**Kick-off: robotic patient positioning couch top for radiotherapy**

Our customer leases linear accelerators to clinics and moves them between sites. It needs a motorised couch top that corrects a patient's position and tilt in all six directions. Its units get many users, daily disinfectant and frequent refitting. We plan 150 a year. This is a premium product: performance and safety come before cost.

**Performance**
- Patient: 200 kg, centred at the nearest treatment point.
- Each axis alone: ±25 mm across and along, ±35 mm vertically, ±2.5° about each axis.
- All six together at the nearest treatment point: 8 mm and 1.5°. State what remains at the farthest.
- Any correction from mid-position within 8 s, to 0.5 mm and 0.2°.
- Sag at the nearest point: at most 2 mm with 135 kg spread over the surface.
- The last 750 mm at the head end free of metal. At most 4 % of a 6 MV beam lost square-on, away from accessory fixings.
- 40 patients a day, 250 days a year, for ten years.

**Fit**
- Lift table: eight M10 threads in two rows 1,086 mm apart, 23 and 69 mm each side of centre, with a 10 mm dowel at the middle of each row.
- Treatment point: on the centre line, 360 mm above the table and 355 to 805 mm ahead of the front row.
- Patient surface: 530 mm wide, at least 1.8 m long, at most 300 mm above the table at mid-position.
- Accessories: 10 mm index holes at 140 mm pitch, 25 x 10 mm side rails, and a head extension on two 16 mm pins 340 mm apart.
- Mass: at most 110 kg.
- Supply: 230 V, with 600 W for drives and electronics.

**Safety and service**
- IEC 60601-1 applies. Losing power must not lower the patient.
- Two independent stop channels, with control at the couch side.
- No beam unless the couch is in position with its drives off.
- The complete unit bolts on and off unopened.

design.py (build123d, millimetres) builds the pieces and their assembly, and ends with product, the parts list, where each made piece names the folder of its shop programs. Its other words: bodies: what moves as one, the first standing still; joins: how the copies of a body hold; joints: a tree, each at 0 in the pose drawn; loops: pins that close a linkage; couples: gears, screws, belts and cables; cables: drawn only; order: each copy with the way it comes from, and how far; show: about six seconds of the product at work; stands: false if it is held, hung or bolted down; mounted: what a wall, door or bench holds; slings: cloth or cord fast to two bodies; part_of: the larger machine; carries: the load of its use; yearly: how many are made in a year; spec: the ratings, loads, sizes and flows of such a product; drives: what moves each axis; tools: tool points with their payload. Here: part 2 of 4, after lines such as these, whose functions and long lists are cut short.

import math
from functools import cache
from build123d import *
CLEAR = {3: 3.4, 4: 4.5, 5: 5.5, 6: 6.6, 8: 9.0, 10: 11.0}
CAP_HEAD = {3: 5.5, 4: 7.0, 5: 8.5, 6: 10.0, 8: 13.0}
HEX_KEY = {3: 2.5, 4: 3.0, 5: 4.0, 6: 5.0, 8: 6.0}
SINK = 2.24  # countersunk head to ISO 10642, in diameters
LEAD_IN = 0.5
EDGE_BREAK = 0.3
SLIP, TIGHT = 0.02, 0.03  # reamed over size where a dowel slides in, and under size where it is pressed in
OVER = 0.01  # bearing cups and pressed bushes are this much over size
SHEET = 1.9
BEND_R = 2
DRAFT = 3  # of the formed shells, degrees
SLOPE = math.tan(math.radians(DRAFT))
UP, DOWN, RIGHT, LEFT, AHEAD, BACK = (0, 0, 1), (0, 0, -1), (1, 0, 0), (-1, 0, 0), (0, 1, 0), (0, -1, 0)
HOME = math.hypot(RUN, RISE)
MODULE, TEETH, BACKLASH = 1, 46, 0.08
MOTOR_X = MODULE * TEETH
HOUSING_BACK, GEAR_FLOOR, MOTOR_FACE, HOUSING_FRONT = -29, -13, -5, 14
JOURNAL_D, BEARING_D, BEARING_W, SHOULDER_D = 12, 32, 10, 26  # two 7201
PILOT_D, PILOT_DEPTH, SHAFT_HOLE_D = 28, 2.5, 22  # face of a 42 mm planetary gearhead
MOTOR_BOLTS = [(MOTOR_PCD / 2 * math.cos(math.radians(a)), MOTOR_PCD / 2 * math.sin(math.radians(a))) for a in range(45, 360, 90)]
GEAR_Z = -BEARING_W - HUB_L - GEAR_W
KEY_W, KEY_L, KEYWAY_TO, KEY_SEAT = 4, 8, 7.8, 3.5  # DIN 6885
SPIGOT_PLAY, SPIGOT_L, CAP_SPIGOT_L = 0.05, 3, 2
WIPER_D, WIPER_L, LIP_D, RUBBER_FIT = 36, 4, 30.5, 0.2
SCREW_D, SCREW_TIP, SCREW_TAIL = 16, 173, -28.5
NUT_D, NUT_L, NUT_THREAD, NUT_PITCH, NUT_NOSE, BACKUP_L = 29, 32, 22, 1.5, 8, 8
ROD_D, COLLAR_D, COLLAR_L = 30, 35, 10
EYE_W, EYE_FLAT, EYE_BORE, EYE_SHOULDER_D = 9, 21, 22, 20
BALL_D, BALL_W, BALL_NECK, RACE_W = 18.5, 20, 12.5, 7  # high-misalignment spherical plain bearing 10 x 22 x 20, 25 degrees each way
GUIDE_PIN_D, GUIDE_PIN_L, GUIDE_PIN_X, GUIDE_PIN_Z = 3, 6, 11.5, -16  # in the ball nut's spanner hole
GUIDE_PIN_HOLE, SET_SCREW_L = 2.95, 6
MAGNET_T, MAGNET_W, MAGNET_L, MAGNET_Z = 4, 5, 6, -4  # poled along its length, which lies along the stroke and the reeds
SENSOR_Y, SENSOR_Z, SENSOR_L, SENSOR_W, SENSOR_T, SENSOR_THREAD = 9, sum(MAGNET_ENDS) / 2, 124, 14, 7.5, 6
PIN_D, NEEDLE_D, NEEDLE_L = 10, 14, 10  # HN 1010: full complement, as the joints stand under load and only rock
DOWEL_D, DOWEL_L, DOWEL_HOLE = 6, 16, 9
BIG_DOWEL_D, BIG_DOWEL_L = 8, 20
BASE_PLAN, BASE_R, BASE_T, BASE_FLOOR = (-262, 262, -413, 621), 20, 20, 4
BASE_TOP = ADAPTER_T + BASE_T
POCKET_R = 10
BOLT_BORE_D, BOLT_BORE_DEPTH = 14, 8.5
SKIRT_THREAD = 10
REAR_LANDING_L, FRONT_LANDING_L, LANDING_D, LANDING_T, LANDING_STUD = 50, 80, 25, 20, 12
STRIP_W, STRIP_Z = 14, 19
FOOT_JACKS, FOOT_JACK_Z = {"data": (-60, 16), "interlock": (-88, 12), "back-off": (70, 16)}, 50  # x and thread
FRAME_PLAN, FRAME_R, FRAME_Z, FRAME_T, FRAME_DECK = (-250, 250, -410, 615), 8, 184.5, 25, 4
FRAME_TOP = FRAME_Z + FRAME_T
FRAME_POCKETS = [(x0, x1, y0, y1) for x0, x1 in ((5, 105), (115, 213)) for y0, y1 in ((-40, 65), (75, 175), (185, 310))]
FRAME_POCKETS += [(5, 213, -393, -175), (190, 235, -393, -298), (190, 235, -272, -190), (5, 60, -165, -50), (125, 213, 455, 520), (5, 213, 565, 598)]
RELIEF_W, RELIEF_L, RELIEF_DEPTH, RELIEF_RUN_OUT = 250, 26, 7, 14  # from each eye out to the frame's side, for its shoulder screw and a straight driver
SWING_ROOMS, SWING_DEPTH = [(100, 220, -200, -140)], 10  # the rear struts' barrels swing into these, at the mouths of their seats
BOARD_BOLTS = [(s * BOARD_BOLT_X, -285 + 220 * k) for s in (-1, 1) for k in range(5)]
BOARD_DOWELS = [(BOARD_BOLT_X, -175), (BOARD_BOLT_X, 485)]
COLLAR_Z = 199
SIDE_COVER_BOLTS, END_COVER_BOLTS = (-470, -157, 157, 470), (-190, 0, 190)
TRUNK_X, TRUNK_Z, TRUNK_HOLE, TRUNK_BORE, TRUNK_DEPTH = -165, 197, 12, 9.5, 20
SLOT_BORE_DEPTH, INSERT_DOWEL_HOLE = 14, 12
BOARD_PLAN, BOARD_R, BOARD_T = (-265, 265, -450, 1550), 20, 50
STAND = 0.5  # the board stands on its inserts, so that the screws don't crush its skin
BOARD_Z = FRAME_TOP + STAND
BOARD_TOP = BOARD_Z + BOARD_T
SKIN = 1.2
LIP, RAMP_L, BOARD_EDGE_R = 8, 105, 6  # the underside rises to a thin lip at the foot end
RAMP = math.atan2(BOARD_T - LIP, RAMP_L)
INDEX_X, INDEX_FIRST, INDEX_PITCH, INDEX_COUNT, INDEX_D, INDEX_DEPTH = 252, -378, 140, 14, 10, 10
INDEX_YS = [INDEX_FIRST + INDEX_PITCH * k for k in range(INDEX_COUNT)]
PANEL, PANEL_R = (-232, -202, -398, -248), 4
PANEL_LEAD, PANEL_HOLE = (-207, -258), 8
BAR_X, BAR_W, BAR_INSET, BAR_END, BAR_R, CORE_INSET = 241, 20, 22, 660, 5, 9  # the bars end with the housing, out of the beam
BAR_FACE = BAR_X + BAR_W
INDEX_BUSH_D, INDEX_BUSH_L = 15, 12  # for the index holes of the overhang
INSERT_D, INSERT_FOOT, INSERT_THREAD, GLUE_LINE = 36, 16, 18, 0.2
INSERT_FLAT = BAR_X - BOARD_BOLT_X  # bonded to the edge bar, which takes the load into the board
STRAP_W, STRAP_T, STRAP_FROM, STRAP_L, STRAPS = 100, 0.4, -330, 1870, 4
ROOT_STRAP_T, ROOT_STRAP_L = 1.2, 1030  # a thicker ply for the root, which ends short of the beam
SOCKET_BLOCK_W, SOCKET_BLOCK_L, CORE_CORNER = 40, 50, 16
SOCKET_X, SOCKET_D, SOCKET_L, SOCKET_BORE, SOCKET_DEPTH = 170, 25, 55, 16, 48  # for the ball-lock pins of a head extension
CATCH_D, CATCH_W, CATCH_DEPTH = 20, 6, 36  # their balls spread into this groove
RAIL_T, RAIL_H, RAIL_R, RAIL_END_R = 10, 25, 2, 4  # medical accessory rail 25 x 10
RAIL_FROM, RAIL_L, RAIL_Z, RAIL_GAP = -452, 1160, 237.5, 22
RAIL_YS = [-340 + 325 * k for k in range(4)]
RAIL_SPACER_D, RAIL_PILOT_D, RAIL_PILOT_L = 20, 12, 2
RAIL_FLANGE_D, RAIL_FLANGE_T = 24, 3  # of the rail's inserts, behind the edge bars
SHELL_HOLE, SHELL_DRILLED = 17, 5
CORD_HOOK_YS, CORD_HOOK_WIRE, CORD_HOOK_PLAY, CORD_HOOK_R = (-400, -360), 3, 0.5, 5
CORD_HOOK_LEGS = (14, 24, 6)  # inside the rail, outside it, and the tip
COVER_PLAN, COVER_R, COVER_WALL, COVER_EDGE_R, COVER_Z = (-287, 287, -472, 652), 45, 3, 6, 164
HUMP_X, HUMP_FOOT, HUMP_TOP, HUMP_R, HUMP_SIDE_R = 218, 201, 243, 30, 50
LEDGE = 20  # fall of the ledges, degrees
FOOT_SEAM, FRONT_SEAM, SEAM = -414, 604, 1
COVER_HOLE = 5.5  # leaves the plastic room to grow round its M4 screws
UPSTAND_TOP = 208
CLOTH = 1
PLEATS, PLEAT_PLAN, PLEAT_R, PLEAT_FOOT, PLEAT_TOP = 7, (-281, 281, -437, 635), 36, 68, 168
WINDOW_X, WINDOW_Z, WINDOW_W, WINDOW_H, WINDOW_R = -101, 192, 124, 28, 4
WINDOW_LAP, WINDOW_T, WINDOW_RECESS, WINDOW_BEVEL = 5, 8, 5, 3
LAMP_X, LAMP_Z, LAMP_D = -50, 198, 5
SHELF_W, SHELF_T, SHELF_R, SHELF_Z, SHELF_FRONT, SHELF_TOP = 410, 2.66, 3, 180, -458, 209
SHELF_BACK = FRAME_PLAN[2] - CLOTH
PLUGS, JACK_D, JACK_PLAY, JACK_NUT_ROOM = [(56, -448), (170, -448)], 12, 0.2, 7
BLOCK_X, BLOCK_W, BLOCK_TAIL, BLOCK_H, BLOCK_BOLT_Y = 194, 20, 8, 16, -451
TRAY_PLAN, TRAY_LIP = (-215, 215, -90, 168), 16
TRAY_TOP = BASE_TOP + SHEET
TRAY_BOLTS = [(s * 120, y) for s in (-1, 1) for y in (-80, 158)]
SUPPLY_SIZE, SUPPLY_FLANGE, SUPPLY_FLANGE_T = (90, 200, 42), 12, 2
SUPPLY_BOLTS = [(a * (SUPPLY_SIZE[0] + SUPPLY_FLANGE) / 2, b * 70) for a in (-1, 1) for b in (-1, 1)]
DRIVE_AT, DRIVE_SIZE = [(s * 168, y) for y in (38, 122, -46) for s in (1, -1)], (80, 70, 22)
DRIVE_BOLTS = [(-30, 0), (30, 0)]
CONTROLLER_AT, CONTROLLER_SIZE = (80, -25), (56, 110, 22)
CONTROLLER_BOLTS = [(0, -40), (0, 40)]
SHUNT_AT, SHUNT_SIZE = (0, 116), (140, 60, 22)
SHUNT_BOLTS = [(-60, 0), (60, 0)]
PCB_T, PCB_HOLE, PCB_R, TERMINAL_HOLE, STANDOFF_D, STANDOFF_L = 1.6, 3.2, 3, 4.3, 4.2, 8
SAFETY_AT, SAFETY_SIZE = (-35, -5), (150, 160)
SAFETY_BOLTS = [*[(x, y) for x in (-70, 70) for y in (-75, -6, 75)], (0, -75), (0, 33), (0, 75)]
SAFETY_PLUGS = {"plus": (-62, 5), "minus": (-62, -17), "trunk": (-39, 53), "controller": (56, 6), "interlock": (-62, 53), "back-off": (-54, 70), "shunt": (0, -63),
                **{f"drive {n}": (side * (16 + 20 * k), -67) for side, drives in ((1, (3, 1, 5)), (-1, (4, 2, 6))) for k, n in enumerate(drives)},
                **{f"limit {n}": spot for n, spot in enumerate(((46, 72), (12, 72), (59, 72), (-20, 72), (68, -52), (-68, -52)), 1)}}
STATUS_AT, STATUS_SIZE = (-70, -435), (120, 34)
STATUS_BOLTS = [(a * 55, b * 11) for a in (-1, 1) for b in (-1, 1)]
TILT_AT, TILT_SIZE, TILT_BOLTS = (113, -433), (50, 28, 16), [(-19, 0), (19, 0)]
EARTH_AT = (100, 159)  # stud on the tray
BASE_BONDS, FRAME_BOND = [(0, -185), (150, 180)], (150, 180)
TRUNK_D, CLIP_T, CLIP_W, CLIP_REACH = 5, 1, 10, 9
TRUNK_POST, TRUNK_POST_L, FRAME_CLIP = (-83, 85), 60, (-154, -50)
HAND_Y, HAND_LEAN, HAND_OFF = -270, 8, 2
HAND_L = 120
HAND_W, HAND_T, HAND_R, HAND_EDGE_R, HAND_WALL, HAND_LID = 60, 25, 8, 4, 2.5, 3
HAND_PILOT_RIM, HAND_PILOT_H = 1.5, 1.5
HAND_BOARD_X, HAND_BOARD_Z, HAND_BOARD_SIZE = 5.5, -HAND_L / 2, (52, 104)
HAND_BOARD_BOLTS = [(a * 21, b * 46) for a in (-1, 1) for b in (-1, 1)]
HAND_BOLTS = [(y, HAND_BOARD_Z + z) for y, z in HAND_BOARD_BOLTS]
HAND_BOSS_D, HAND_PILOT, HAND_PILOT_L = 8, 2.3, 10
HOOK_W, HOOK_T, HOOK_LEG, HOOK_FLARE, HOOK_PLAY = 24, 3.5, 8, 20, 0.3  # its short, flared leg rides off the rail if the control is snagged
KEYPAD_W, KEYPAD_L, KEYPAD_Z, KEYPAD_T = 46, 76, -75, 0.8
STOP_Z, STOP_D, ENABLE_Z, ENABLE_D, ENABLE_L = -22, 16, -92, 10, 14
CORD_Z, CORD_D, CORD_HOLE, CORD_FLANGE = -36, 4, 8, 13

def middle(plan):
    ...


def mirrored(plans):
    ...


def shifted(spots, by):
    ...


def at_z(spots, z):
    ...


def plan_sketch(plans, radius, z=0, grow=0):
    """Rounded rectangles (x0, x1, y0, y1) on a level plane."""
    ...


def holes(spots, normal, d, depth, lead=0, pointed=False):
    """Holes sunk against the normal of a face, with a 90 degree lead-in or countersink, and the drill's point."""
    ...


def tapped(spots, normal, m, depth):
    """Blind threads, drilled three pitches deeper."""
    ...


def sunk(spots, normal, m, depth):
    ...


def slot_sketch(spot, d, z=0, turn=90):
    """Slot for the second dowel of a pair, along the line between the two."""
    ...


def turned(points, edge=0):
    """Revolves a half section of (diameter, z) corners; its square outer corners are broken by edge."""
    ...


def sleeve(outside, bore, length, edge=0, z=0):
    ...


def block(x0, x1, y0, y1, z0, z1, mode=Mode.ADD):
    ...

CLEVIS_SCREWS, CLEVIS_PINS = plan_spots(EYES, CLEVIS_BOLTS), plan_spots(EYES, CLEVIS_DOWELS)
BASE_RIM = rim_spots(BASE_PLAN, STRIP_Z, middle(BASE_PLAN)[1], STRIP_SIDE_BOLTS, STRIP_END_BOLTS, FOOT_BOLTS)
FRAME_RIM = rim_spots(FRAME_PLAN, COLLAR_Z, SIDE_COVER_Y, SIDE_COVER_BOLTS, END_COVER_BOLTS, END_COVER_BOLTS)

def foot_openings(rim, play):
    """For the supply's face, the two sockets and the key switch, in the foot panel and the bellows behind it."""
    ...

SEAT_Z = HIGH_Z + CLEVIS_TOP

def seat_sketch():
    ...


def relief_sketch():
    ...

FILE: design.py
def make_upper_frame():
    with BuildPart() as part:
        extrude(plan_sketch([FRAME_PLAN], FRAME_R, FRAME_Z), FRAME_T)
        extrude(plan_sketch(mirrored(FRAME_POCKETS), POCKET_R, FRAME_Z), FRAME_T - FRAME_DECK, mode=Mode.SUBTRACT)
        extrude(seat_sketch(), SEAT_Z - FRAME_Z, mode=Mode.SUBTRACT)
        extrude(relief_sketch(), RELIEF_DEPTH, mode=Mode.SUBTRACT)
        extrude(plan_sketch(mirrored(SWING_ROOMS), POCKET_R, FRAME_Z), SWING_DEPTH, mode=Mode.SUBTRACT)
        sunk(at_z(CLEVIS_SCREWS, FRAME_TOP), UP, 6, FRAME_T)
        holes(at_z(CLEVIS_PINS, SEAT_Z), DOWN, DOWEL_D - TIGHT, FRAME_T, LEAD_IN)
        holes(at_z(BOARD_BOLTS, FRAME_Z), DOWN, CLEAR[8], FRAME_T)
        holes(at_z(BOARD_BOLTS, FRAME_Z), DOWN, BOLT_BORE_D, BOLT_BORE_DEPTH)
        holes(at_z(BOARD_DOWELS[:1], FRAME_TOP), UP, BIG_DOWEL_D + SLIP, FRAME_T, LEAD_IN)
        extrude(slot_sketch(BOARD_DOWELS[1], BIG_DOWEL_D, FRAME_Z), FRAME_T, mode=Mode.SUBTRACT)
        holes(at_z(BOARD_DOWELS[1:], FRAME_Z), DOWN, BOLT_BORE_D, SLOT_BORE_DEPTH)
        tapped(at_z([FRAME_BOND, FRAME_CLIP], FRAME_Z), DOWN, 4, SKIRT_THREAD)
        holes([(*PANEL_LEAD, FRAME_TOP)], UP, PANEL_HOLE, FRAME_DECK, LEAD_IN)
        holes([(TRUNK_X, FRAME_PLAN[2], TRUNK_Z)], BACK, TRUNK_HOLE, TRUNK_DEPTH, LEAD_IN)
        for normal, spots in FRAME_RIM.items():
            tapped(spots, normal, 4, SKIRT_THREAD)
    return part.part


# ================================================================ patient board
def ramp_z(y, inset=0):
    """Height of the board's underside, or of a face that much inside it."""
    return max(BOARD_Z + inset, BOARD_TOP - LIP + inset / math.cos(RAMP) - (y - BOARD_PLAN[2]) * math.tan(RAMP))


def ramp_end(inset=0):
    return BOARD_PLAN[2] + RAMP_L + inset * math.tan(RAMP / 2)


def board_side(y0, y1, inset, top, x=0):
    with BuildSketch(Plane.YZ.offset(x)) as sketch:
        Polygon((y0, ramp_z(y0, inset)), (ramp_end(inset), BOARD_Z + inset), (y1, BOARD_Z + inset), (y1, top), (y0, top), align=None)
    return sketch.sketch


def board_body(inset, top):
    with BuildPart() as part:
        extrude(plan_sketch([BOARD_PLAN], BOARD_R, top, (top - BOARD_TOP) * SLOPE - inset), BOARD_Z - 1 - top, taper=DRAFT)
        extrude(board_side(BOARD_PLAN[2] - 2, BOARD_PLAN[3] + 2, inset, top), BOARD_PLAN[1] + 2, both=True, mode=Mode.INTERSECT)
        underside = [f for f in part.faces() if f.normal_at().Z < -0.5]
        fold = [e for e in underside[0].edges() if e in underside[1].edges()]
        fillet([e for f in underside for e in f.edges() if e not in fold], BOARD_EDGE_R - inset)
    return part.part


SKIN_Z = BOARD_TOP - SKIN
SOCKET_Z = BOARD_Z + BOARD_T / 2


def make_board_shell():
    with BuildPart() as part:
        add(board_body(0, BOARD_TOP + BOARD_EDGE_R))
        add(board_body(SKIN, BOARD_TOP + 2 * BOARD_EDGE_R), mode=Mode.SUBTRACT)
        split(bisect_by=Plane.XY.offset(SKIN_Z - GLUE_LINE), keep=Keep.BOTTOM)
        holes(at_z(BOARD_BOLTS + BOARD_DOWELS + [PANEL_LEAD], BOARD_Z), DOWN, SHELL_HOLE, SKIN)
        for normal in (LEFT, RIGHT):
            holes([(normal[0] * BOARD_PLAN[1], y, RAIL_Z) for y in RAIL_YS], normal, RAIL_SPACER_D + 1, SHELL_DRILLED)
        holes([(s * SOCKET_X, BOARD_PLAN[3], SOCKET_Z) for s in (-1, 1)], AHEAD, SHELL_HOLE, SHELL_DRILLED)
    return part.part


def make_top_skin():
    with BuildPart() as part:
        extrude(plan_sketch([BOARD_PLAN], BOARD_R, SKIN_Z), SKIN)
        extrude(plan_sketch([PANEL], PANEL_R, SKIN_Z), SKIN, mode=Mode.SUBTRACT)
        holes([(s * INDEX_X, y, BOARD_TOP) for s in (-1, 1) for y in INDEX_YS], UP, INDEX_D, SKIN)
    return part.part


CORE_FROM, CORE_TO = BOARD_PLAN[2] + CORE_INSET, BOARD_PLAN[3] - CORE_INSET
GROOVE_DEPTH = STRAP_T + GLUE_LINE
ROOT_DEPTH = GROOVE_DEPTH + ROOT_STRAP_T
GROOVE_X = STRAPS * STRAP_W / 2 + 1
STRAP_XS = [STRAP_W * (k - (STRAPS - 1) / 2) for k in range(STRAPS)]
BUSH_SPOTS = [(s * INDEX_X, y) for s in (-1, 1) for y in INDEX_YS if y > BAR_END]


def strap_groove(z):
    """It runs out at the head end."""
    return plan_sketch([(-GROOVE_X, GROOVE_X, STRAP_FROM - POCKET_R, CORE_TO + 1.5 * POCKET_R)], POCKET_R, z)


def root_groove(z):
    return plan_sketch([(-GROOVE_X, GROOVE_X, STRAP_FROM - POCKET_R, STRAP_FROM + ROOT_STRAP_L + POCKET_R)], POCKET_R, z)


def cut_strap_grooves():
    for groove, depth in ((strap_groove, GROOVE_DEPTH), (root_groove, ROOT_DEPTH)):
        for z in (BOARD_Z + SKIN, SKIN_Z - depth):
            extrude(groove(z), depth, mode=Mode.SUBTRACT)


def core_outline(z=0):
    """It lies between the edge bars, and fills the whole overhang but for a notch round each socket block."""
    side = [(BAR_X, CORE_FROM), (BAR_X, BAR_END + POCKET_R), (BAR_FACE, BAR_END + POCKET_R), (BAR_FACE, CORE_TO - CORE_CORNER), (BAR_FACE - CORE_CORNER, CORE_TO)]
    with BuildSketch(Plane.XY.offset(z)) as sketch:
        Polygon(*side, *[(-x, y) for x, y in side[::-1]], align=None)
        fillet([v for v in sketch.vertices() if abs(v.X) < BAR_X + 1 and v.Y > 0], POCKET_R)
        with Locations((-SOCKET_X, CORE_TO), (SOCKET_X, CORE_TO)):
            RectangleRounded(SOCKET_BLOCK_W, 2 * SOCKET_BLOCK_L, POCKET_R, mode=Mode.SUBTRACT)
    return sketch.sketch


def make_board_core():
    with BuildPart() as part:
        extrude(core_outline(BOARD_Z), BOARD_T)
        extrude(board_side(CORE_FROM, CORE_TO, SKIN, SKIN_Z), BAR_FACE + 1, both=True, mode=Mode.INTERSECT)
        fillet([e for e in part.edges().group_by(Axis.Z)[0] if abs(e.center().X) > BAR_FACE - 1], BAR_R)
        cut_strap_grooves()
        holes(at_z(BOARD_BOLTS + BOARD_DOWELS, SKIN_Z), UP, INSERT_D, BOARD_T)
        holes([(*PANEL_LEAD, SKIN_Z)], UP, PANEL_HOLE, BOARD_T)
        holes(at_z(BUSH_SPOTS, SKIN_Z), UP, INDEX_BUSH_D, INDEX_BUSH_L)
        for normal in (LEFT, RIGHT):
            holes([(normal[0] * BAR_X, y, RAIL_Z) for y in RAIL_YS], normal, RAIL_FLANGE_D + 1, RAIL_FLANGE_T + 1)
    return part.part


def make_index_bush():
    with BuildPart() as part:
        add(sleeve(INDEX_BUSH_D - GLUE_LINE, 0, INDEX_BUSH_L, EDGE_BREAK, -INDEX_BUSH_L))
        holes([(0, 0, 0)], UP, INDEX_D, INDEX_DEPTH)
    return part.part


SOCKET_SPOTS = [(s * SOCKET_X, CORE_TO, SOCKET_Z) for s in (-1, 1)]
SOCKET_BLOCK_T = BOARD_T - 2 * (SKIN + GROOVE_DEPTH)


def make_socket_block():
    """Takes the head extension's load from one socket into the straps above and below. Between the two blocks the beam meets only foam"""
    with BuildPart() as part:
        with BuildSketch():
            RectangleRounded(SOCKET_BLOCK_W, SOCKET_BLOCK_L, POCKET_R, align=(Align.CENTER, Align.MAX))
        extrude(amount=SOCKET_BLOCK_T / 2, both=True)
        holes([(0, 0, 0)], AHEAD, SOCKET_D, SOCKET_BLOCK_L)
    return part.part


def make_right_edge_bar():
    """Solid edge of the sandwich over the housing: it has the index holes there, and the inserts for the rail."""
    with BuildPart() as part:
        extrude(board_side(BOARD_PLAN[2] + BAR_INSET, BAR_END, SKIN, SKIN_Z, BAR_X), BAR_W)
        outer = part.faces().sort_by(Axis.X)[-1]
        fillet([e for e in outer.edges() if e.length > BOARD_T and e.center().Z < SKIN_Z - 1], BAR_R)
        holes([(INDEX_X, y, SKIN_Z) for y in INDEX_YS if y < BAR_END], UP, INDEX_D, INDEX_DEPTH, pointed=True)
        holes([(BAR_FACE, y, RAIL_Z) for y in RAIL_YS], RIGHT, RAIL_SPACER_D, BAR_W)
    return part.part


def make_left_edge_bar():
    with BuildPart() as part:
        add(mirror(make_right_edge_bar(), Plane.YZ, mode=Mode.PRIVATE))
    return part.part


CORE_T = BOARD_T - 2 * SKIN


INSERT_H = SKIN_Z - FRAME_TOP


def insert_blank():
    d, shoulder = INSERT_D - GLUE_LINE, STAND + SKIN + GLUE_LINE
    with BuildPart() as part:
        turned([(0, 0), (INSERT_FOOT, 0), (INSERT_FOOT, shoulder), (d, shoulder), (d, INSERT_H), (0, INSERT_H)], LEAD_IN)
    return part.part


def insert_body():
    add(insert_blank())
    block(INSERT_FLAT, INSERT_D, -INSERT_D, INSERT_D, 0, INSERT_H, Mode.SUBTRACT)


def make_board_insert():
    with BuildPart() as part:
        insert_body()
        tapped([(0, 0, 0)], DOWN, 8, INSERT_THREAD)
    return part.part


def make_dowel_insert():
    with BuildPart() as part:
        insert_body()
        holes([(0, 0, 0)], DOWN, BIG_DOWEL_D - TIGHT, INSERT_DOWEL_HOLE, LEAD_IN)
    return part.part


def make_extension_socket():
    with BuildPart() as part:
        add(sleeve(SOCKET_D - GLUE_LINE, 0, SOCKET_L, LEAD_IN))
        holes([(0, 0, 0)], DOWN, SOCKET_BORE, SOCKET_DEPTH, LEAD_IN)
        holes([(0, 0, CATCH_DEPTH)], DOWN, CATCH_D, CATCH_W)
    return part.part


def rail_outline():
    with BuildSketch(Plane.YZ) as sketch:
        with Locations((RAIL_FROM + RAIL_L / 2, 0)):
            RectangleRounded(RAIL_L, RAIL_H, RAIL_END_R)
    return sketch.sketch


def make_side_rail():
    """Its outer face looks along +x; the left rail is the same bar, turned over."""
    with BuildPart() as part:
        with BuildSketch(Plane.XZ.offset(-RAIL_FROM)):
            RectangleRounded(RAIL_T, RAIL_H, RAIL_R, align=(Align.MIN, Align.CENTER))
        extrude(amount=-RAIL_L)
        extrude(rail_outline(), RAIL_T, mode=Mode.INTERSECT)
        sunk([(RAIL_T, y, 0) for y in RAIL_YS], RIGHT, 8, RAIL_T)
    return part.part


def make_rail_insert():
    """Bonded through an edge bar from inside. The rail's screw clamps the spacer on it, so that no laminate is squeezed"""
    d, back = RAIL_SPACER_D - GLUE_LINE, -BAR_W - RAIL_FLANGE_T
    with BuildPart() as part:
        turned([(0, back), (RAIL_FLANGE_D, back), (RAIL_FLANGE_D, -BAR_W), (d, -BAR_W), (d, 0), (0, 0)], EDGE_BREAK)
        holes([(0, 0, 0)], UP, RAIL_PILOT_D, RAIL_PILOT_L + LEAD_IN, EDGE_BREAK)
        holes([(0, 0, 0)], UP, 8, -back)
    return part.part


def make_rail_spacer():
    pilot = RAIL_PILOT_D - 2 * SPIGOT_PLAY
    with BuildPart() as part:
        turned([(CLEAR[8], -RAIL_PILOT_L), (pilot, -RAIL_PILOT_L), (pilot, 0), (RAIL_SPACER_D, 0), (RAIL_SPACER_D, RAIL_GAP), (CLEAR[8], RAIL_GAP)], EDGE_BREAK)
    return part.part


CORD_HOOK_ARCH = (RAIL_T + CORD_HOOK_WIRE) / 2 + CORD_HOOK_PLAY


def make_cord_hook():
    """Wire that hangs over a rail, to park the hand control's cord; the origin is the centre of its arch."""
    arch, (inner, outer, tip) = CORD_HOOK_ARCH, CORD_HOOK_LEGS
    with BuildPart() as part:
        with BuildLine(Plane.XZ) as path:
            Line((-arch, -inner), (-arch, 0))
            CenterArc((0, 0), arch, 180, -180)
            Line((arch, 0), (arch, -outer))
            bend = CenterArc((arch + CORD_HOOK_R, -outer), CORD_HOOK_R, 180, 180)
            Line(bend @ 1, bend @ 1 + (0, tip))
        with BuildSketch(Plane.XY.offset(-inner)):
            with Locations((-arch, 0)):
                Circle(CORD_HOOK_WIRE / 2)
        sweep(path=path.line)
    return part.part


# ================================================================ covers
def ledge_z(x, inset=0):
    return HUMP_FOOT - (x - HUMP_X) * math.tan(math.radians(LEDGE)) - inset / math.cos(math.radians(LEDGE))


def skirt_inset(z, inset=0):
    """How far the drafted skirt, or a face inside it, stands in from the covers' lower edge."""
    return inset / math.cos(math.radians(DRAFT)) + (z - COVER_Z) * SLOPE


def foot_body(inset, low, rear):
    """The foot cover's outside, or with an inset the room in it: a hump between two low wings."""
    side, front, edge = COVER_PLAN[1] - skirt_inset(low, inset), COVER_PLAN[2] + skirt_inset(low, inset), COVER_EDGE_R - inset
    with BuildPart() as wing:
        extrude(plan_sketch([COVER_PLAN], COVER_R, low, -skirt_inset(low, inset)), HUMP_TOP - low, taper=DRAFT)
        with BuildSketch(Plane.XZ.offset(-rear)):
            root, tip = HUMP_X - 3 * COVER_EDGE_R, side + 1
            Polygon((root, low), (tip, low), (tip, ledge_z(tip, inset)), (root, ledge_z(root, inset)), align=None)
        extrude(amount=rear - front + 1, mode=Mode.INTERSECT)
        top = wing.faces().sort_by(Axis.Z)[-1]
        fillet([e for e in top.edges() if e.center().X > root + 1 and e.center().Y < rear - 1], edge)
        mirror(about=Plane.YZ)
    with BuildPart() as part:
        crown = Vector(COVER_PLAN[2] + skirt_inset(HUMP_TOP - HUMP_R, HUMP_R), HUMP_TOP - HUMP_R)
        with BuildSketch(Plane.YZ):
            with BuildLine():
                arc = CenterArc(crown, HUMP_R - inset, 90 - math.degrees(RAMP), 90 + math.degrees(RAMP) - DRAFT)
                leave = arc @ 0
                Polyline(arc @ 1, (front, low), (rear, low), (rear, leave.Y - (rear - leave.X) * math.tan(RAMP)), leave)
            make_face()
        extrude(amount=HUMP_X, both=True)
        with BuildSketch(Plane.XZ.offset(-rear)):
            with Locations((0, low)):
                Rectangle(2 * (HUMP_X - inset), HUMP_FOOT - low, align=(Align.CENTER, Align.MIN))
            with Locations((0, HUMP_FOOT)):
                SlotOverall(2 * (HUMP_X - inset), 2 * (HUMP_SIDE_R - inset))
        extrude(amount=rear - front + 1, mode=Mode.INTERSECT)
        flanks = [f for f in part.faces() if abs(f.center().X) > HUMP_X - HUMP_SIDE_R]
        crown_faces = [f for f in part.faces() if f not in flanks and f.center().Y < rear - 0.1 and f.center().Z > low + 0.1]
        fillet([e for f in flanks for e in f.edges() if any(e in g.edges() for g in crown_faces)], edge)
        add(wing.part)
    return part.part


def window_sketch(y, lap=0):
    with BuildSketch(Plane.XZ.offset(-y)) as sketch:
        with Locations((WINDOW_X, WINDOW_Z)):
            RectangleRounded(WINDOW_W + 2 * lap, WINDOW_H + 2 * lap, WINDOW_R + lap)
    return sketch.sketch


def make_foot_cover():
    with BuildPart() as part:
        add(foot_body(0, COVER_Z, FOOT_SEAM - SEAM / 2))
        add(foot_body(COVER_WALL, COVER_Z - 1, FOOT_SEAM + 1), mode=Mode.SUBTRACT)
        extrude(window_sketch(COVER_PLAN[2]), -2 * COVER_WALL, mode=Mode.SUBTRACT)
        loft([window_sketch(COVER_PLAN[2], WINDOW_BEVEL), window_sketch(COVER_PLAN[2] + WINDOW_BEVEL)], mode=Mode.SUBTRACT)
    return part.part


UPSTAND_X = FRAME_PLAN[1] + CLOTH + COVER_WALL


def cover_line(inset, low, high, root):
    """Half section of the covers: upstand, falling ledge and skirt, closed at x = root."""
    hem, upstand = COVER_PLAN[1] - skirt_inset(COVER_Z, inset), UPSTAND_X - inset
    skirt = hem - SLOPE * (ledge_z(hem, inset) - COVER_Z) / (1 - SLOPE * math.tan(math.radians(LEDGE)))
    with BuildSketch() as sketch:
        Polygon((root, low), (COVER_PLAN[1] - skirt_inset(low, inset), low), (skirt, ledge_z(skirt, inset)), (upstand, ledge_z(upstand, inset)),
                (upstand, high), (root, high), align=None)
        corner = lambda x: sketch.vertices().sort_by_distance((x, ledge_z(x, inset)))[0]
        fillet(corner(skirt), COVER_EDGE_R - inset)
        fillet(corner(upstand), 1 + inset)
    return sketch.sketch


def cover_section():
    root = FRAME_PLAN[1] - 2
    with BuildSketch() as sketch:
        add(cover_line(0, COVER_Z, UPSTAND_TOP, root))
        add(cover_line(COVER_WALL, COVER_Z - 1, UPSTAND_TOP + 1, root - 1), mode=Mode.SUBTRACT)
    return sketch.sketch


SIDE_COVER_L = FRONT_SEAM - FOOT_SEAM - SEAM


def make_side_cover():
    with BuildPart() as part:
        extrude(Plane.XZ * cover_section(), SIDE_COVER_L / 2, both=True)
        holes([(UPSTAND_X, y, COLLAR_Z) for y in SIDE_COVER_BOLTS], RIGHT, COVER_HOLE, COVER_WALL)
    return part.part


def round_the_front(section, rear):
    """Carries a cover section along both sides from y = rear, round the frame's corners and across its front."""
    corner = Vector(FRAME_PLAN[1] - FRAME_R, FRAME_PLAN[3] - FRAME_R)
    side = Plane.XZ.offset(-corner.Y) * section
    with BuildPart() as part:
        extrude(side, corner.Y - rear)
        revolve(side, Axis(corner, UP), 90)
        extrude(side.rotate(Axis(corner, UP), 90), corner.X, dir=LEFT)
        mirror(about=Plane.YZ)
    return part.part


def make_front_cover():
    with BuildPart() as part:
        add(round_the_front(cover_section(), FRONT_SEAM + SEAM / 2))
        holes([(x, FRAME_PLAN[3] + CLOTH + COVER_WALL, COLLAR_Z) for x in END_COVER_BOLTS], AHEAD, COVER_HOLE, COVER_WALL)
    return part.part


WINDOW_Y = COVER_PLAN[2] + COVER_WALL
END_FACE = Pos(0, COVER_PLAN[2], COVER_Z) * Rot(-DRAFT, 0, 0) * Pos(0, -COVER_PLAN[2], -COVER_Z)  # leans what is glued behind it


def make_status_window():
    with BuildPart() as part:
        extrude(window_sketch(WINDOW_Y, WINDOW_LAP), -WINDOW_T)
        extrude(window_sketch(WINDOW_Y), -WINDOW_RECESS, mode=Mode.SUBTRACT)
        holes([(LAMP_X, WINDOW_Y, LAMP_Z)], BACK, LAMP_D + 0.1, WINDOW_T)
    return part.part


def block_face(z):
    """Where a cover block meets the end wall, from its screw."""
    return COVER_PLAN[2] + skirt_inset(SHELF_Z + SHELF_T + z, COVER_WALL) - BLOCK_BOLT_Y


def make_cover_block():
    with BuildPart() as part:
        with BuildSketch(Plane.YZ):
            Polygon((block_face(0), 0), (BLOCK_TAIL, 0), (BLOCK_TAIL, BLOCK_H), (block_face(BLOCK_H), BLOCK_H), align=None)
        extrude(amount=BLOCK_W / 2, both=True)
        holes([(0, 0, 0)], DOWN, 4, BLOCK_H)
    return part.part


SHELF_HOLES = {JACK_D + JACK_PLAY: PLUGS, STANDOFF_D: shifted(STATUS_BOLTS, STATUS_AT), CLEAR[3]: shifted(TILT_BOLTS, TILT_AT),
               CLEAR[4]: [(s * BLOCK_X, BLOCK_BOLT_Y) for s in (-1, 1)]}


def make_foot_shelf():
    """Clamps the bellows to the frame's foot end, and carries status board, tilt switch, sockets and foot cover."""
    with BuildPart() as part:
        with BuildSketch(Plane.YZ) as side:
            Polygon((SHELF_FRONT, SHELF_Z), (SHELF_BACK, SHELF_Z), (SHELF_BACK, SHELF_TOP), (SHELF_BACK - SHELF_T, SHELF_TOP),
                    (SHELF_BACK - SHELF_T, SHELF_Z + SHELF_T), (SHELF_FRONT, SHELF_Z + SHELF_T), align=None)
            fillet(side.vertices().sort_by_distance((SHELF_BACK - SHELF_T, SHELF_Z + SHELF_T))[0], SHELF_R)
            fillet(side.vertices().sort_by_distance((SHELF_BACK, SHELF_Z))[0], SHELF_R + SHELF_T)
        extrude(amount=SHELF_W / 2, both=True)
        for d, spots in SHELF_HOLES.items():
            holes(at_z(spots, SHELF_Z), DOWN, d, SHELF_T)
        holes([(x, SHELF_BACK, COLLAR_Z) for x in END_COVER_BOLTS], AHEAD, CLEAR[4], SHELF_T)
        holes([(TRUNK_X, SHELF_BACK, TRUNK_Z)], AHEAD, TRUNK_HOLE, SHELF_T)
    return part.part


# ================================================================ electronics
UNIT_BOLTS = [*[p for at in DRIVE_AT for p in shifted(DRIVE_BOLTS, at)], *shifted(CONTROLLER_BOLTS, CONTROLLER_AT), *shifted(SHUNT_BOLTS, SHUNT_AT)]
TRAY_HOLES = {CLEAR[4]: [*TRAY_BOLTS, TRUNK_POST], CLEAR[3]: UNIT_BOLTS, STANDOFF_D: shifted(SAFETY_BOLTS, SAFETY_AT), 4: [EARTH_AT]}


def make_electronics_tray():
    half = TRAY_PLAN[1]
    with BuildPart() as part:
        with BuildSketch(Plane.XZ.offset(-TRAY_PLAN[3])):
            for width, z, radius, mode in ((half, BASE_TOP, BEND_R + SHEET, Mode.ADD), (half - SHEET, TRAY_TOP, BEND_R, Mode.SUBTRACT)):
                with Locations((0, z)):
                    RectangleRounded(2 * width, 2 * TRAY_LIP, radius, align=(Align.CENTER, Align.MIN), mode=mode)
        extrude(amount=TRAY_PLAN[3] - TRAY_PLAN[2])
        split(bisect_by=Plane.XY.offset(BASE_TOP + TRAY_LIP), keep=Keep.BOTTOM)
        for d, spots in TRAY_HOLES.items():
            holes(at_z(spots, TRAY_TOP), UP, d, SHEET)
    return part.part


def bare_board(size, bolts, terminals=()):
    with BuildPart() as part:
        with BuildSketch():
            RectangleRounded(*size, PCB_R)
            with Locations(*bolts):
                Circle(PCB_HOLE / 2, mode=Mode.SUBTRACT)
        extrude(amount=PCB_T)
        for spot in terminals:
            holes(at_z([spot], PCB_T), UP, TERMINAL_HOLE, PCB_T)
    return part.part


def make_safety_board():
    return bare_board(SAFETY_SIZE, SAFETY_BOLTS, [SAFETY_PLUGS["plus"], SAFETY_PLUGS["minus"]])


def make_status_board():
    return bare_board(STATUS_SIZE, STATUS_BOLTS)


def make_hand_control_board():
    return bare_board(HAND_BOARD_SIZE, HAND_BOARD_BOLTS)


# ================================================================ hand control
def hand_outline(x, inset=0):
    with BuildSketch(Plane.YZ.offset(x)) as sketch:
        with Locations((0, -HAND_L / 2)):
            RectangleRounded(HAND_W - 2 * inset, HAND_L - 2 * inset, HAND_R - inset)
    return sketch.sketch


def keypad_outline(x, play=0):
    with BuildSketch(Plane.YZ.offset(x)) as sketch:
        with Locations((0, KEYPAD_Z)):
            RectangleRounded(KEYPAD_W + 2 * play, KEYPAD_L + 2 * play, HAND_EDGE_R + play)
    return sketch.sketch


CORD_X = (HAND_LID + HAND_T) / 2
ENABLE_SEATS = [((CORD_X, normal[1] * HAND_W / 2, ENABLE_Z), normal) for normal in (BACK, AHEAD)]


def hand_bosses(x):
    with BuildSketch(Plane.YZ.offset(x)) as sketch:
        with Locations(*HAND_BOLTS):
            Circle(HAND_BOSS_D / 2)
    return sketch.sketch

def make_hand_control_case():
    """Its four bosses clamp the board on the lid's; the cord's strain relief slides into a notch."""
    floor, board = HAND_T - HAND_WALL, HAND_BOARD_X + PCB_T
    with BuildPart() as part:
        extrude(hand_outline(HAND_LID), HAND_T - HAND_LID)
        fillet(part.faces().sort_by(Axis.X)[-1].edges(), HAND_EDGE_R)
        extrude(hand_outline(HAND_LID, HAND_WALL), floor - HAND_LID, mode=Mode.SUBTRACT)
        extrude(hand_bosses(board), floor - board)
        holes([(board, y, z) for y, z in HAND_BOLTS], LEFT, HAND_PILOT, HAND_PILOT_L)
        extrude(keypad_outline(HAND_T, HOOK_PLAY), -KEYPAD_T, mode=Mode.SUBTRACT)
        holes([(HAND_T, 0, KEYPAD_Z)], RIGHT, CORD_HOLE, HAND_WALL)  # for the keypad's tail
        holes([(HAND_T, 0, STOP_Z)], RIGHT, STOP_D + HOOK_PLAY, HAND_WALL)
        for spot, normal in ENABLE_SEATS:
            holes([spot], normal, ENABLE_D + HOOK_PLAY, HAND_WALL)
        holes([(CORD_X, -HAND_W / 2, CORD_Z)], BACK, CORD_HOLE, HAND_WALL)
        block(HAND_LID, CORD_X, -HAND_W / 2, HAND_WALL - HAND_W / 2, CORD_Z - CORD_HOLE / 2, CORD_Z + CORD_HOLE / 2, Mode.SUBTRACT)
    return part.part


def make_hand_control_lid():
    """Back of the hand control, with the hook that hangs it on a rail and a tongue that shuts the cord's notch."""
    outer, inner, flare = -HAND_OFF, -HAND_OFF - RAIL_T - HOOK_PLAY, (HOOK_LEG - RAIL_R) * math.tan(math.radians(HOOK_FLARE))
    tongue = CORD_HOLE / 2 - HOOK_PLAY
    with BuildPart() as part:
        with BuildSketch(Plane.XZ.rotated((0, HAND_LEAN, 0))):
            Polygon((outer, 0), (outer, -RAIL_H), (HAND_OFF + 1, -RAIL_H), (HAND_OFF + 1, HOOK_T), (inner - HOOK_T, HOOK_T), (inner - HOOK_T, -RAIL_R),
                    (inner - HOOK_T - flare, -HOOK_LEG), (inner - flare, -HOOK_LEG), (inner, -RAIL_R), (inner, 0), align=None)
        extrude(amount=HOOK_W / 2, both=True)
        split(bisect_by=Plane.YZ.offset(HAND_LID), keep=Keep.BOTTOM)
        extrude(hand_outline(0), HAND_LID)
        extrude(hand_outline(HAND_LID, HAND_WALL + HOOK_PLAY) - hand_outline(HAND_LID, HAND_WALL + HOOK_PLAY + HAND_PILOT_RIM), HAND_PILOT_H)
        extrude(hand_bosses(HAND_LID), HAND_BOARD_X - HAND_LID)
        block(HAND_LID, CORD_X - CORD_HOLE / 2, -HAND_W / 2, HAND_WALL - HAND_W / 2, CORD_Z - tongue, CORD_Z + tongue)
        holes([(0, y, z) for y, z in HAND_BOLTS], LEFT, CLEAR[3], HAND_BOARD_X)
    return part.part


# ================================================================ bought parts, to their catalogue sizes
def drive_socket(z, across, depth):
    with BuildSketch(Plane.XY.offset(z)) as sketch:
        RegularPolygon(across / 2, 6, major_radius=False)
    extrude(sketch.sketch, -depth, mode=Mode.SUBTRACT)


def shank(m, length):
    tip = min(0.12 * m, 0.6)
    return [(0, -length), (m - 2 * tip, -length), (m, tip - length)]


@cache
def cap_screw(m, length):
    head = CAP_HEAD[m]
    with BuildPart() as part:
        turned([*shank(m, length), (m, 0), (head, 0), (head, 0.9 * m), (0.9 * head, m), (0, m)])
        drive_socket(m, HEX_KEY[m], 0.55 * m)
    return part.part


@cache
def button_screw(m, length):
    with BuildPart() as part:
        turned([*shank(m, length), (m, 0), (1.9 * m, 0), (1.9 * m, 0.08 * m), (1.7 * m, 0.23 * m), (0.8 * m, 0.55 * m), (0, 0.55 * m)])
        drive_socket(0.55 * m, 0.63 * m, 0.35 * m)
    return part.part


@cache
def sunk_screw(m, length):
    with BuildPart() as part:
        turned([*shank(m, length), (m, -(SINK - 1) * m / 2), (SINK * m, 0), (0, 0)])
        drive_socket(0, 2 * m / 3, 0.4 * m)
    return part.part


def tapping_screw():
    with BuildPart() as part:
        turned([(0, -13), (0.6, -13), (2.9, -10.7), (2.9, 0), (5.5, 0), (5.5, 1.4), (3.6, 2.4), (0, 2.4)])
    return part.part


def set_screw():
    with BuildPart() as part:
        turned([*shank(4, SET_SCREW_L), (4, 0), (0, 0)])
        drive_socket(0, 2, 2.3)
    return part.part


def hex_nut(m, across, height):
    with BuildPart() as part:
        with BuildSketch():
            RegularPolygon(across / 2, 6, major_radius=False)
            Circle(m / 2, mode=Mode.SUBTRACT)
        extrude(amount=height)
    return part.part


def lock_nut():
    with BuildPart() as part:
        turned([(8, 0), (13, 0), (15.2, 0.8), (15.2, 6), (13, 6.8), (12.2, 6.8), (10.4, 9.2), (8, 9.2)])
        with BuildSketch():
            RegularPolygon(13 / 2, 6, major_radius=False)
        extrude(amount=9.2, mode=Mode.INTERSECT)
    return part.part


@cache
def dowel(d, length):
    return sleeve(d, 0, length, d / 10)


def shoulder_screw():
    with BuildPart() as part:
        turned([*shank(8, 53), (8, -40), (PIN_D - 0.03, -40), (PIN_D - 0.03, 0), (16, 0), (16, 7), (0, 7)], EDGE_BREAK)
        drive_socket(7, 5, 4)
    return part.part


def needle_cup():
    return sleeve(NEEDLE_D + OVER, PIN_D + 0.03, NEEDLE_L, EDGE_BREAK)


def bearing_inner():
    with BuildPart() as part:
        turned([(JOURNAL_D, 0), (21, 0), (21, 3), (25, 4), (25, 6), (21, 7), (21, BEARING_W), (JOURNAL_D, BEARING_W)], EDGE_BREAK)
    return part.part


def bearing_outer():
    with BuildPart() as part:
        turned([(BEARING_D, 0), (BEARING_D, BEARING_W), (21.1, BEARING_W), (21.1, 7.03), (25.1, 6.03), (25.1, 3.97), (21.1, 2.97), (21.1, 0)], EDGE_BREAK)
    return part.part


def spherical_ball():
    with BuildPart() as part:
        Sphere(BALL_D / 2)
        Cylinder(BALL_NECK / 2, BALL_W)
        Cylinder(PIN_D / 2, BALL_W, mode=Mode.SUBTRACT)
    return part.part


def spherical_race():
    with BuildPart() as part:
        add(sleeve(EYE_BORE, 0, RACE_W, EDGE_BREAK, -RACE_W / 2))
        Sphere(BALL_D / 2 + 0.03, mode=Mode.SUBTRACT)
    return part.part


def key_sketch(z):
    with BuildSketch(Plane.YZ.offset(KEY_SEAT)) as sketch:
        with Locations((0, z)):
            SlotOverall(KEY_L, KEY_W, rotation=90)
    return sketch.sketch


SCREW_KEY_Z = GEAR_Z + 0.5 + KEY_L / 2


def parallel_key():
    with BuildPart() as part:
        extrude(key_sketch(0), KEY_W)
    return part.part


def ball_screw():
    with BuildPart() as part:
        turned([(0, SCREW_TAIL), (JOURNAL_D, SCREW_TAIL), (JOURNAL_D, BEARING_W), (SCREW_D, BEARING_W), (SCREW_D, SCREW_TIP), (0, SCREW_TIP)], LEAD_IN)
        extrude(key_sketch(SCREW_KEY_Z), KEY_W, mode=Mode.SUBTRACT)
    return part.part


def ball_nut():
    bore = SCREW_D + 0.06
    with BuildPart() as part:
        turned([(bore, -NUT_L), (NUT_D, -NUT_L), (NUT_D, 0), (NUT_THREAD, 0), (NUT_THREAD, NUT_NOSE), (bore, NUT_NOSE)], LEAD_IN)
        holes([(NUT_D / 2, 0, GUIDE_PIN_Z)], RIGHT, GUIDE_PIN_D - TIGHT, NUT_D / 2 - GUIDE_PIN_X)
    return part.part


def locknut():
    with BuildPart() as part:
        add(sleeve(22, JOURNAL_D, 6, LEAD_IN))
        Box(19, 30, 20, mode=Mode.INTERSECT)
    return part.part


def magnet():
    with BuildPart() as part:
        Box(MAGNET_T, MAGNET_W, MAGNET_L, align=(Align.MIN, Align.CENTER, Align.CENTER))
    return part.part


def landing_post(length):
    with BuildPart() as part:
        with BuildSketch():
            RegularPolygon(13 / 2, 6, major_radius=False)
        extrude(amount=length)
        turned([*shank(8, LANDING_STUD), (8, 0), (0, 0)])
        holes([(0, 0, length)], UP, 8, LANDING_STUD + 4)
    return part.part


def landing_buffer():
    with BuildPart() as part:
        turned([*shank(8, LANDING_STUD), (8, 0), (LANDING_D, 0), (LANDING_D, LANDING_T), (0, LANDING_T)], LEAD_IN)
    return part.part


def rod_wiper():
    with BuildPart() as part:
        turned([(31.5, 0), (WIPER_D + RUBBER_FIT, 0), (WIPER_D + RUBBER_FIT, WIPER_L), (32, WIPER_L), (ROD_D, WIPER_L + 1), (ROD_D, WIPER_L), (31.5, 2)])
    return part.part


# The gearmotor's parts stand on its mounting face.
GEARHEAD_L, STATOR_END, BRAKE_END, ENCODER_END = 55, 111, 133, 143
MOTOR_PLUG, ENCODER_PLUG = (27, 0, 100), (17, 6, 138)
SHAFT_END = GEAR_Z - MOTOR_FACE + 0.5


def gearhead():
    with BuildPart() as part:
        turned([(15.1, -2), (PILOT_D - 0.03, -2), (PILOT_D - 0.03, 0), (42, 0), (42, GEARHEAD_L), (8.1, GEARHEAD_L), (8.1, 50), (32, 50), (32, 14), (15.1, 14)], EDGE_BREAK)
        holes(at_z(MOTOR_BOLTS, 0), DOWN, 4, 9)
    return part.part


def gearhead_shaft():
    seat = -BEARING_W - MOTOR_FACE
    with BuildPart() as part:
        turned([(0, SHAFT_END), (JOURNAL_D, SHAFT_END), (JOURNAL_D, seat), (15, seat), (15, 14.05), (31, 14.05), (31, 49.95), (8.1, 49.95), (8.1, 40), (0, 40)], EDGE_BREAK)
        extrude(key_sketch(SHAFT_END + 1 + KEY_L / 2), KEY_W)
        holes([(0, 0, SHAFT_END)], DOWN, 4, 10)
    return part.part


def motor_stator():
    with BuildPart() as part:
        turned([(8.1, GEARHEAD_L), (40, GEARHEAD_L), (40, STATOR_END), (8.1, STATOR_END), (8.1, 104), (22, 104), (22, 62), (8.1, 62)], EDGE_BREAK)
        block(17, MOTOR_PLUG[0], -7, 7, MOTOR_PLUG[2] - 8, MOTOR_PLUG[2] + 8)
    return part.part


def motor_rotor():
    with BuildPart() as part:
        turned([(0, 41), (8, 41), (8, 62.05), (21.4, 62.05), (21.4, 103.95), (8, 103.95), (8, ENCODER_END - 3), (0, ENCODER_END - 3)])
    return part.part


def encoder():
    with BuildPart() as part:
        turned([(8.1, BRAKE_END), (30, BRAKE_END), (30, ENCODER_END), (0, ENCODER_END), (0, ENCODER_END - 2), (8.1, ENCODER_END - 2)], EDGE_BREAK)
        block(13, ENCODER_PLUG[0] + 3, -ENCODER_PLUG[1], ENCODER_PLUG[1], ENCODER_PLUG[2] - 4, ENCODER_PLUG[2] + 4)
    return part.part


def barrel_sensor(length, width, bolts, setting=0):
    with BuildPart() as part:
        block(-SENSOR_T, 0, -width / 2, width / 2, -length / 2, length / 2)
        chamfer(part.faces().sort_by(Axis.X)[0].edges(), 1)
        holes([(0, 0, z) for z in bolts], RIGHT, CLEAR[3], SENSOR_T)
        if setting:
            with BuildSketch(Plane.YZ):
                SlotCenterToCenter(2 * setting, CLEAR[3], rotation=90)
            extrude(amount=-SENSOR_T, mode=Mode.SUBTRACT)
    return part.part


def cased_unit(size, m, bolts, sockets):
    """A bought unit in its case, with tapped holes below and sockets on top."""
    with BuildPart() as part:
        Box(*size, align=(Align.CENTER, Align.CENTER, Align.MIN))
        fillet(part.edges().filter_by(Axis.Z), 2)
        holes(at_z(bolts, 0), DOWN, m, 2 * m)
        with Locations(*at_z(sockets, size[2])):
            Box(12, 12, 2 * SOCKET_H)
    return part.part


SOCKET_H = 5
DRIVE_PLUGS = {"motor": (28, 20), "encoder": (28, 0), "sensor": (28, -20), "supply": (-28, -10), "bus A": (0, 20), "bus B": (0, -20)}
CONTROLLER_PLUGS = {"bus right": (14, 0), "bus left": (-14, -30), "supply": (-14, 15), "data": (14, -42)}
SHUNT_PLUG = (0, -18)
SUPPLY_PLUGS = {"earth": (0, 28), "plus": (-18, 28), "minus": (-34, 28)}  # x and z, on its rear face
JACK_BACK, JACK_FLANGE = 14, 3


def power_supply():
    """Closed case on two flanges; its face has the C14 inlet of IEC 60320 over the fuse drawer, the switch and the fan's slots."""
    (w, length, h), face = SUPPLY_SIZE, -SUPPLY_SIZE[1] / 2
    with BuildPart() as part:
        Box(w, length, h, align=(Align.CENTER, Align.CENTER, Align.MIN))
        extrude(plan_sketch([(-w / 2 - SUPPLY_FLANGE, w / 2 + SUPPLY_FLANGE, face + POCKET_R, -face - POCKET_R)], BEND_R), SUPPLY_FLANGE_T)
        holes(at_z(SUPPLY_BOLTS, SUPPLY_FLANGE_T), UP, CLEAR[4], SUPPLY_FLANGE_T)
        block(-37, -12, face, face + 16, 18, 35, Mode.SUBTRACT)
        block(-35, -14, face - 1, face, 7, 15)
        block(-7, 5, face - 4, face, 12, 31)
        for x in range(12, 38, 5):
            block(x, x + 2.5, face, face + 2, 8, h - 8, Mode.SUBTRACT)
        with Locations(*[(x, -face, z) for x, z in SUPPLY_PLUGS.values()]):
            Box(12, 2 * SOCKET_H, 12)
    return part.part


def round_jack():
    with BuildPart() as part:
        turned([(0, JACK_BACK), (JACK_D, JACK_BACK), (JACK_D, 0), (16, 0), (16, -JACK_FLANGE), (9, -JACK_FLANGE), (9, 8), (0, 8)], EDGE_BREAK)
    return part.part


DATA_D, KEY_D, KEY_BACK = FOOT_JACKS["data"][1], FOOT_JACKS["back-off"][1], 36


def data_socket():
    """Its plug screws into the M12 x 1 of IEC 61076-2-109, so that neither it nor the push-pull interlock plug fits the other's socket."""
    with BuildPart() as part:
        turned([(0, JACK_BACK), (DATA_D, JACK_BACK), (DATA_D, 0), (20, 0), (20, -4), (15, -4), (15, -10), (12, -10), (12, -1), (8, -1), (8, -9), (0, -9)], EDGE_BREAK)
    return part.part


def key_switch():
    with BuildPart() as part:
        turned([(0, KEY_BACK), (KEY_D - 2, KEY_BACK), (KEY_D - 2, JACK_BACK), (KEY_D, JACK_BACK), (KEY_D, 0), (19, 0), (19, -4), (14, -7), (0, -7)], EDGE_BREAK)
        block(-1, 1, -4, 4, -7, 6, Mode.SUBTRACT)
    return part.part


PLUG_END = -58


def round_plug(*tail):
    with BuildPart() as part:
        turned([(0, 7), (9, 7), (9, -JACK_FLANGE), (13, -JACK_FLANGE), (13, -12), (14, -12), (14, -34), (12, -34), (12, -44), (9, -46), *tail], EDGE_BREAK)
    return part.part


def indicator_panel():
    with BuildPart() as part:
        extrude(plan_sketch([PANEL], PANEL_R, SKIN_Z, -0.2), SKIN)
        with BuildSketch(Plane.XY.offset(BOARD_TOP)):
            with Locations(middle(PANEL)), GridLocations(0, 34, 1, 4):
                RectangleRounded(18, 22, 3)
        extrude(amount=0.3)
    return part.part


def keypad():
    with BuildPart() as part:
        extrude(keypad_outline(HAND_T), -KEYPAD_T)
        with BuildSketch(Plane.YZ.offset(HAND_T)):
            with Locations((0, KEYPAD_Z)), GridLocations(14, 14, 3, 5):
                RectangleRounded(11, 11, 3)
        extrude(amount=0.5)
    return part.part


def stop_button():
    with BuildPart() as part:
        turned([(0, -16), (STOP_D, -16), (STOP_D, 0), (20, 0), (20, 2), (14, 4), (0, 4)])
    return part.part


def enable_button():
    with BuildPart() as part:
        turned([(0, -ENABLE_L), (ENABLE_D, -ENABLE_L), (ENABLE_D, 0), (13, 0), (13, 1), (9, 1.5), (9, 3), (0, 3.5)])
    return part.part


def cord_grommet():
    back = -HAND_WALL - 2
    with BuildPart() as part:
        turned([(CORD_D, back), (CORD_FLANGE, back), (CORD_FLANGE, -HAND_WALL), (CORD_HOLE, -HAND_WALL), (CORD_HOLE, 0), (CORD_FLANGE, 0), (CORD_FLANGE, 2),
                (CORD_D + 2, 9), (CORD_D, 9)])
    return part.part


def trunk_bush():
    with BuildPart() as part:
        turned([(TRUNK_BORE, -TRUNK_DEPTH), (TRUNK_HOLE + RUBBER_FIT, -TRUNK_DEPTH), (TRUNK_HOLE + RUBBER_FIT, 0), (16, 0), (16, 2), (TRUNK_BORE, 2)], EDGE_BREAK)
    return part.part


def cable_clip():
    """Its screw hole is at the origin, and the cable runs along y."""
    r = TRUNK_D / 2 + CLIP_T
    with BuildPart() as part:
        with BuildSketch(Plane.XZ):
            with Locations((-CLIP_W / 2, 0)):
                Rectangle(CLIP_W / 2 + CLIP_REACH, 2 * CLIP_T, align=Align.MIN)
            with Locations((CLIP_REACH, r)):
                Circle(r)
                Circle(TRUNK_D / 2, mode=Mode.SUBTRACT)
        extrude(amount=CLIP_W / 2, both=True)
        holes([(0, 0, 0)], DOWN, CLEAR[4], 2 * CLIP_T)
    return part.part


def carbon_strap(length, thickness):
    with BuildPart() as part:
        block(-STRAP_W / 2, STRAP_W / 2, 0, length, 0, thickness)
    return part.part


def lamp():
    with BuildPart() as part:
        turned([(0, 0), (5.8, 0), (5.8, 1), (LAMP_D, 1), (LAMP_D, 6.1), (4.3, 7.4), (2.5, 8.3), (0, 8.6)])
        block(-1.5, 1.5, -0.25, 0.25, -4, 0)
    return part.part


def bellows_body(grow):
    """A collar round each frame, and pleats between them."""
    step = (PLEAT_TOP - PLEAT_FOOT) / (2 * PLEATS - 1)
    rows = [plan_sketch([BASE_PLAN], BASE_R, STRIP_Z - STRIP_W / 2, grow)]
    rows += [plan_sketch([plan], radius, PLEAT_FOOT + k * step, grow) for k, (plan, radius) in enumerate([(BASE_PLAN, BASE_R), (PLEAT_PLAN, PLEAT_R)] * PLEATS)]
    rows += [plan_sketch([FRAME_PLAN], FRAME_R, z, grow) for z in (SHELF_Z - 3 + grow, UPSTAND_TOP)]
    with BuildPart() as part:
        loft(rows, ruled=True)
    return part.part


def bellows():
    with BuildPart() as part:
        add(bellows_body(CLOTH))
        add(bellows_body(0), mode=Mode.SUBTRACT)
        for normal in BASE_RIM:
            holes([Vector(p) + Vector(normal) * CLOTH for p in BASE_RIM[normal] + FRAME_RIM[normal]], normal, CLEAR[4], CLOTH)
        holes([(TRUNK_X, SHELF_BACK, TRUNK_Z)], BACK, TRUNK_HOLE, CLOTH)
        extrude(foot_openings(-CLOTH, JACK_NUT_ROOM), -CLOTH, mode=Mode.SUBTRACT)
    return part.part


# ================================================================ where each copy stands
def facing(spots, normal, off=0):
    return [Plane(Vector(p) + Vector(normal) * off, z_dir=normal).location for p in spots]


def on(frames, spots):
    return [frame * spot for frame in frames for spot in spots]


def up_at(spots, z):
    return [Pos(*p) for p in at_z(spots, z)]


HERE = [Pos()]
MOTOR = Pos(MOTOR_X, 0, MOTOR_FACE)
MESHED = Rot(0, 0, 180 / TEETH)
EYE = Pos(0, 0, HOME) * Rot(0, 90, 0)
GEAR_WASHER_T = 1.2


def seated(seats, off=0):
    return [facing([spot], normal, off)[0] for spot, normal in seats]
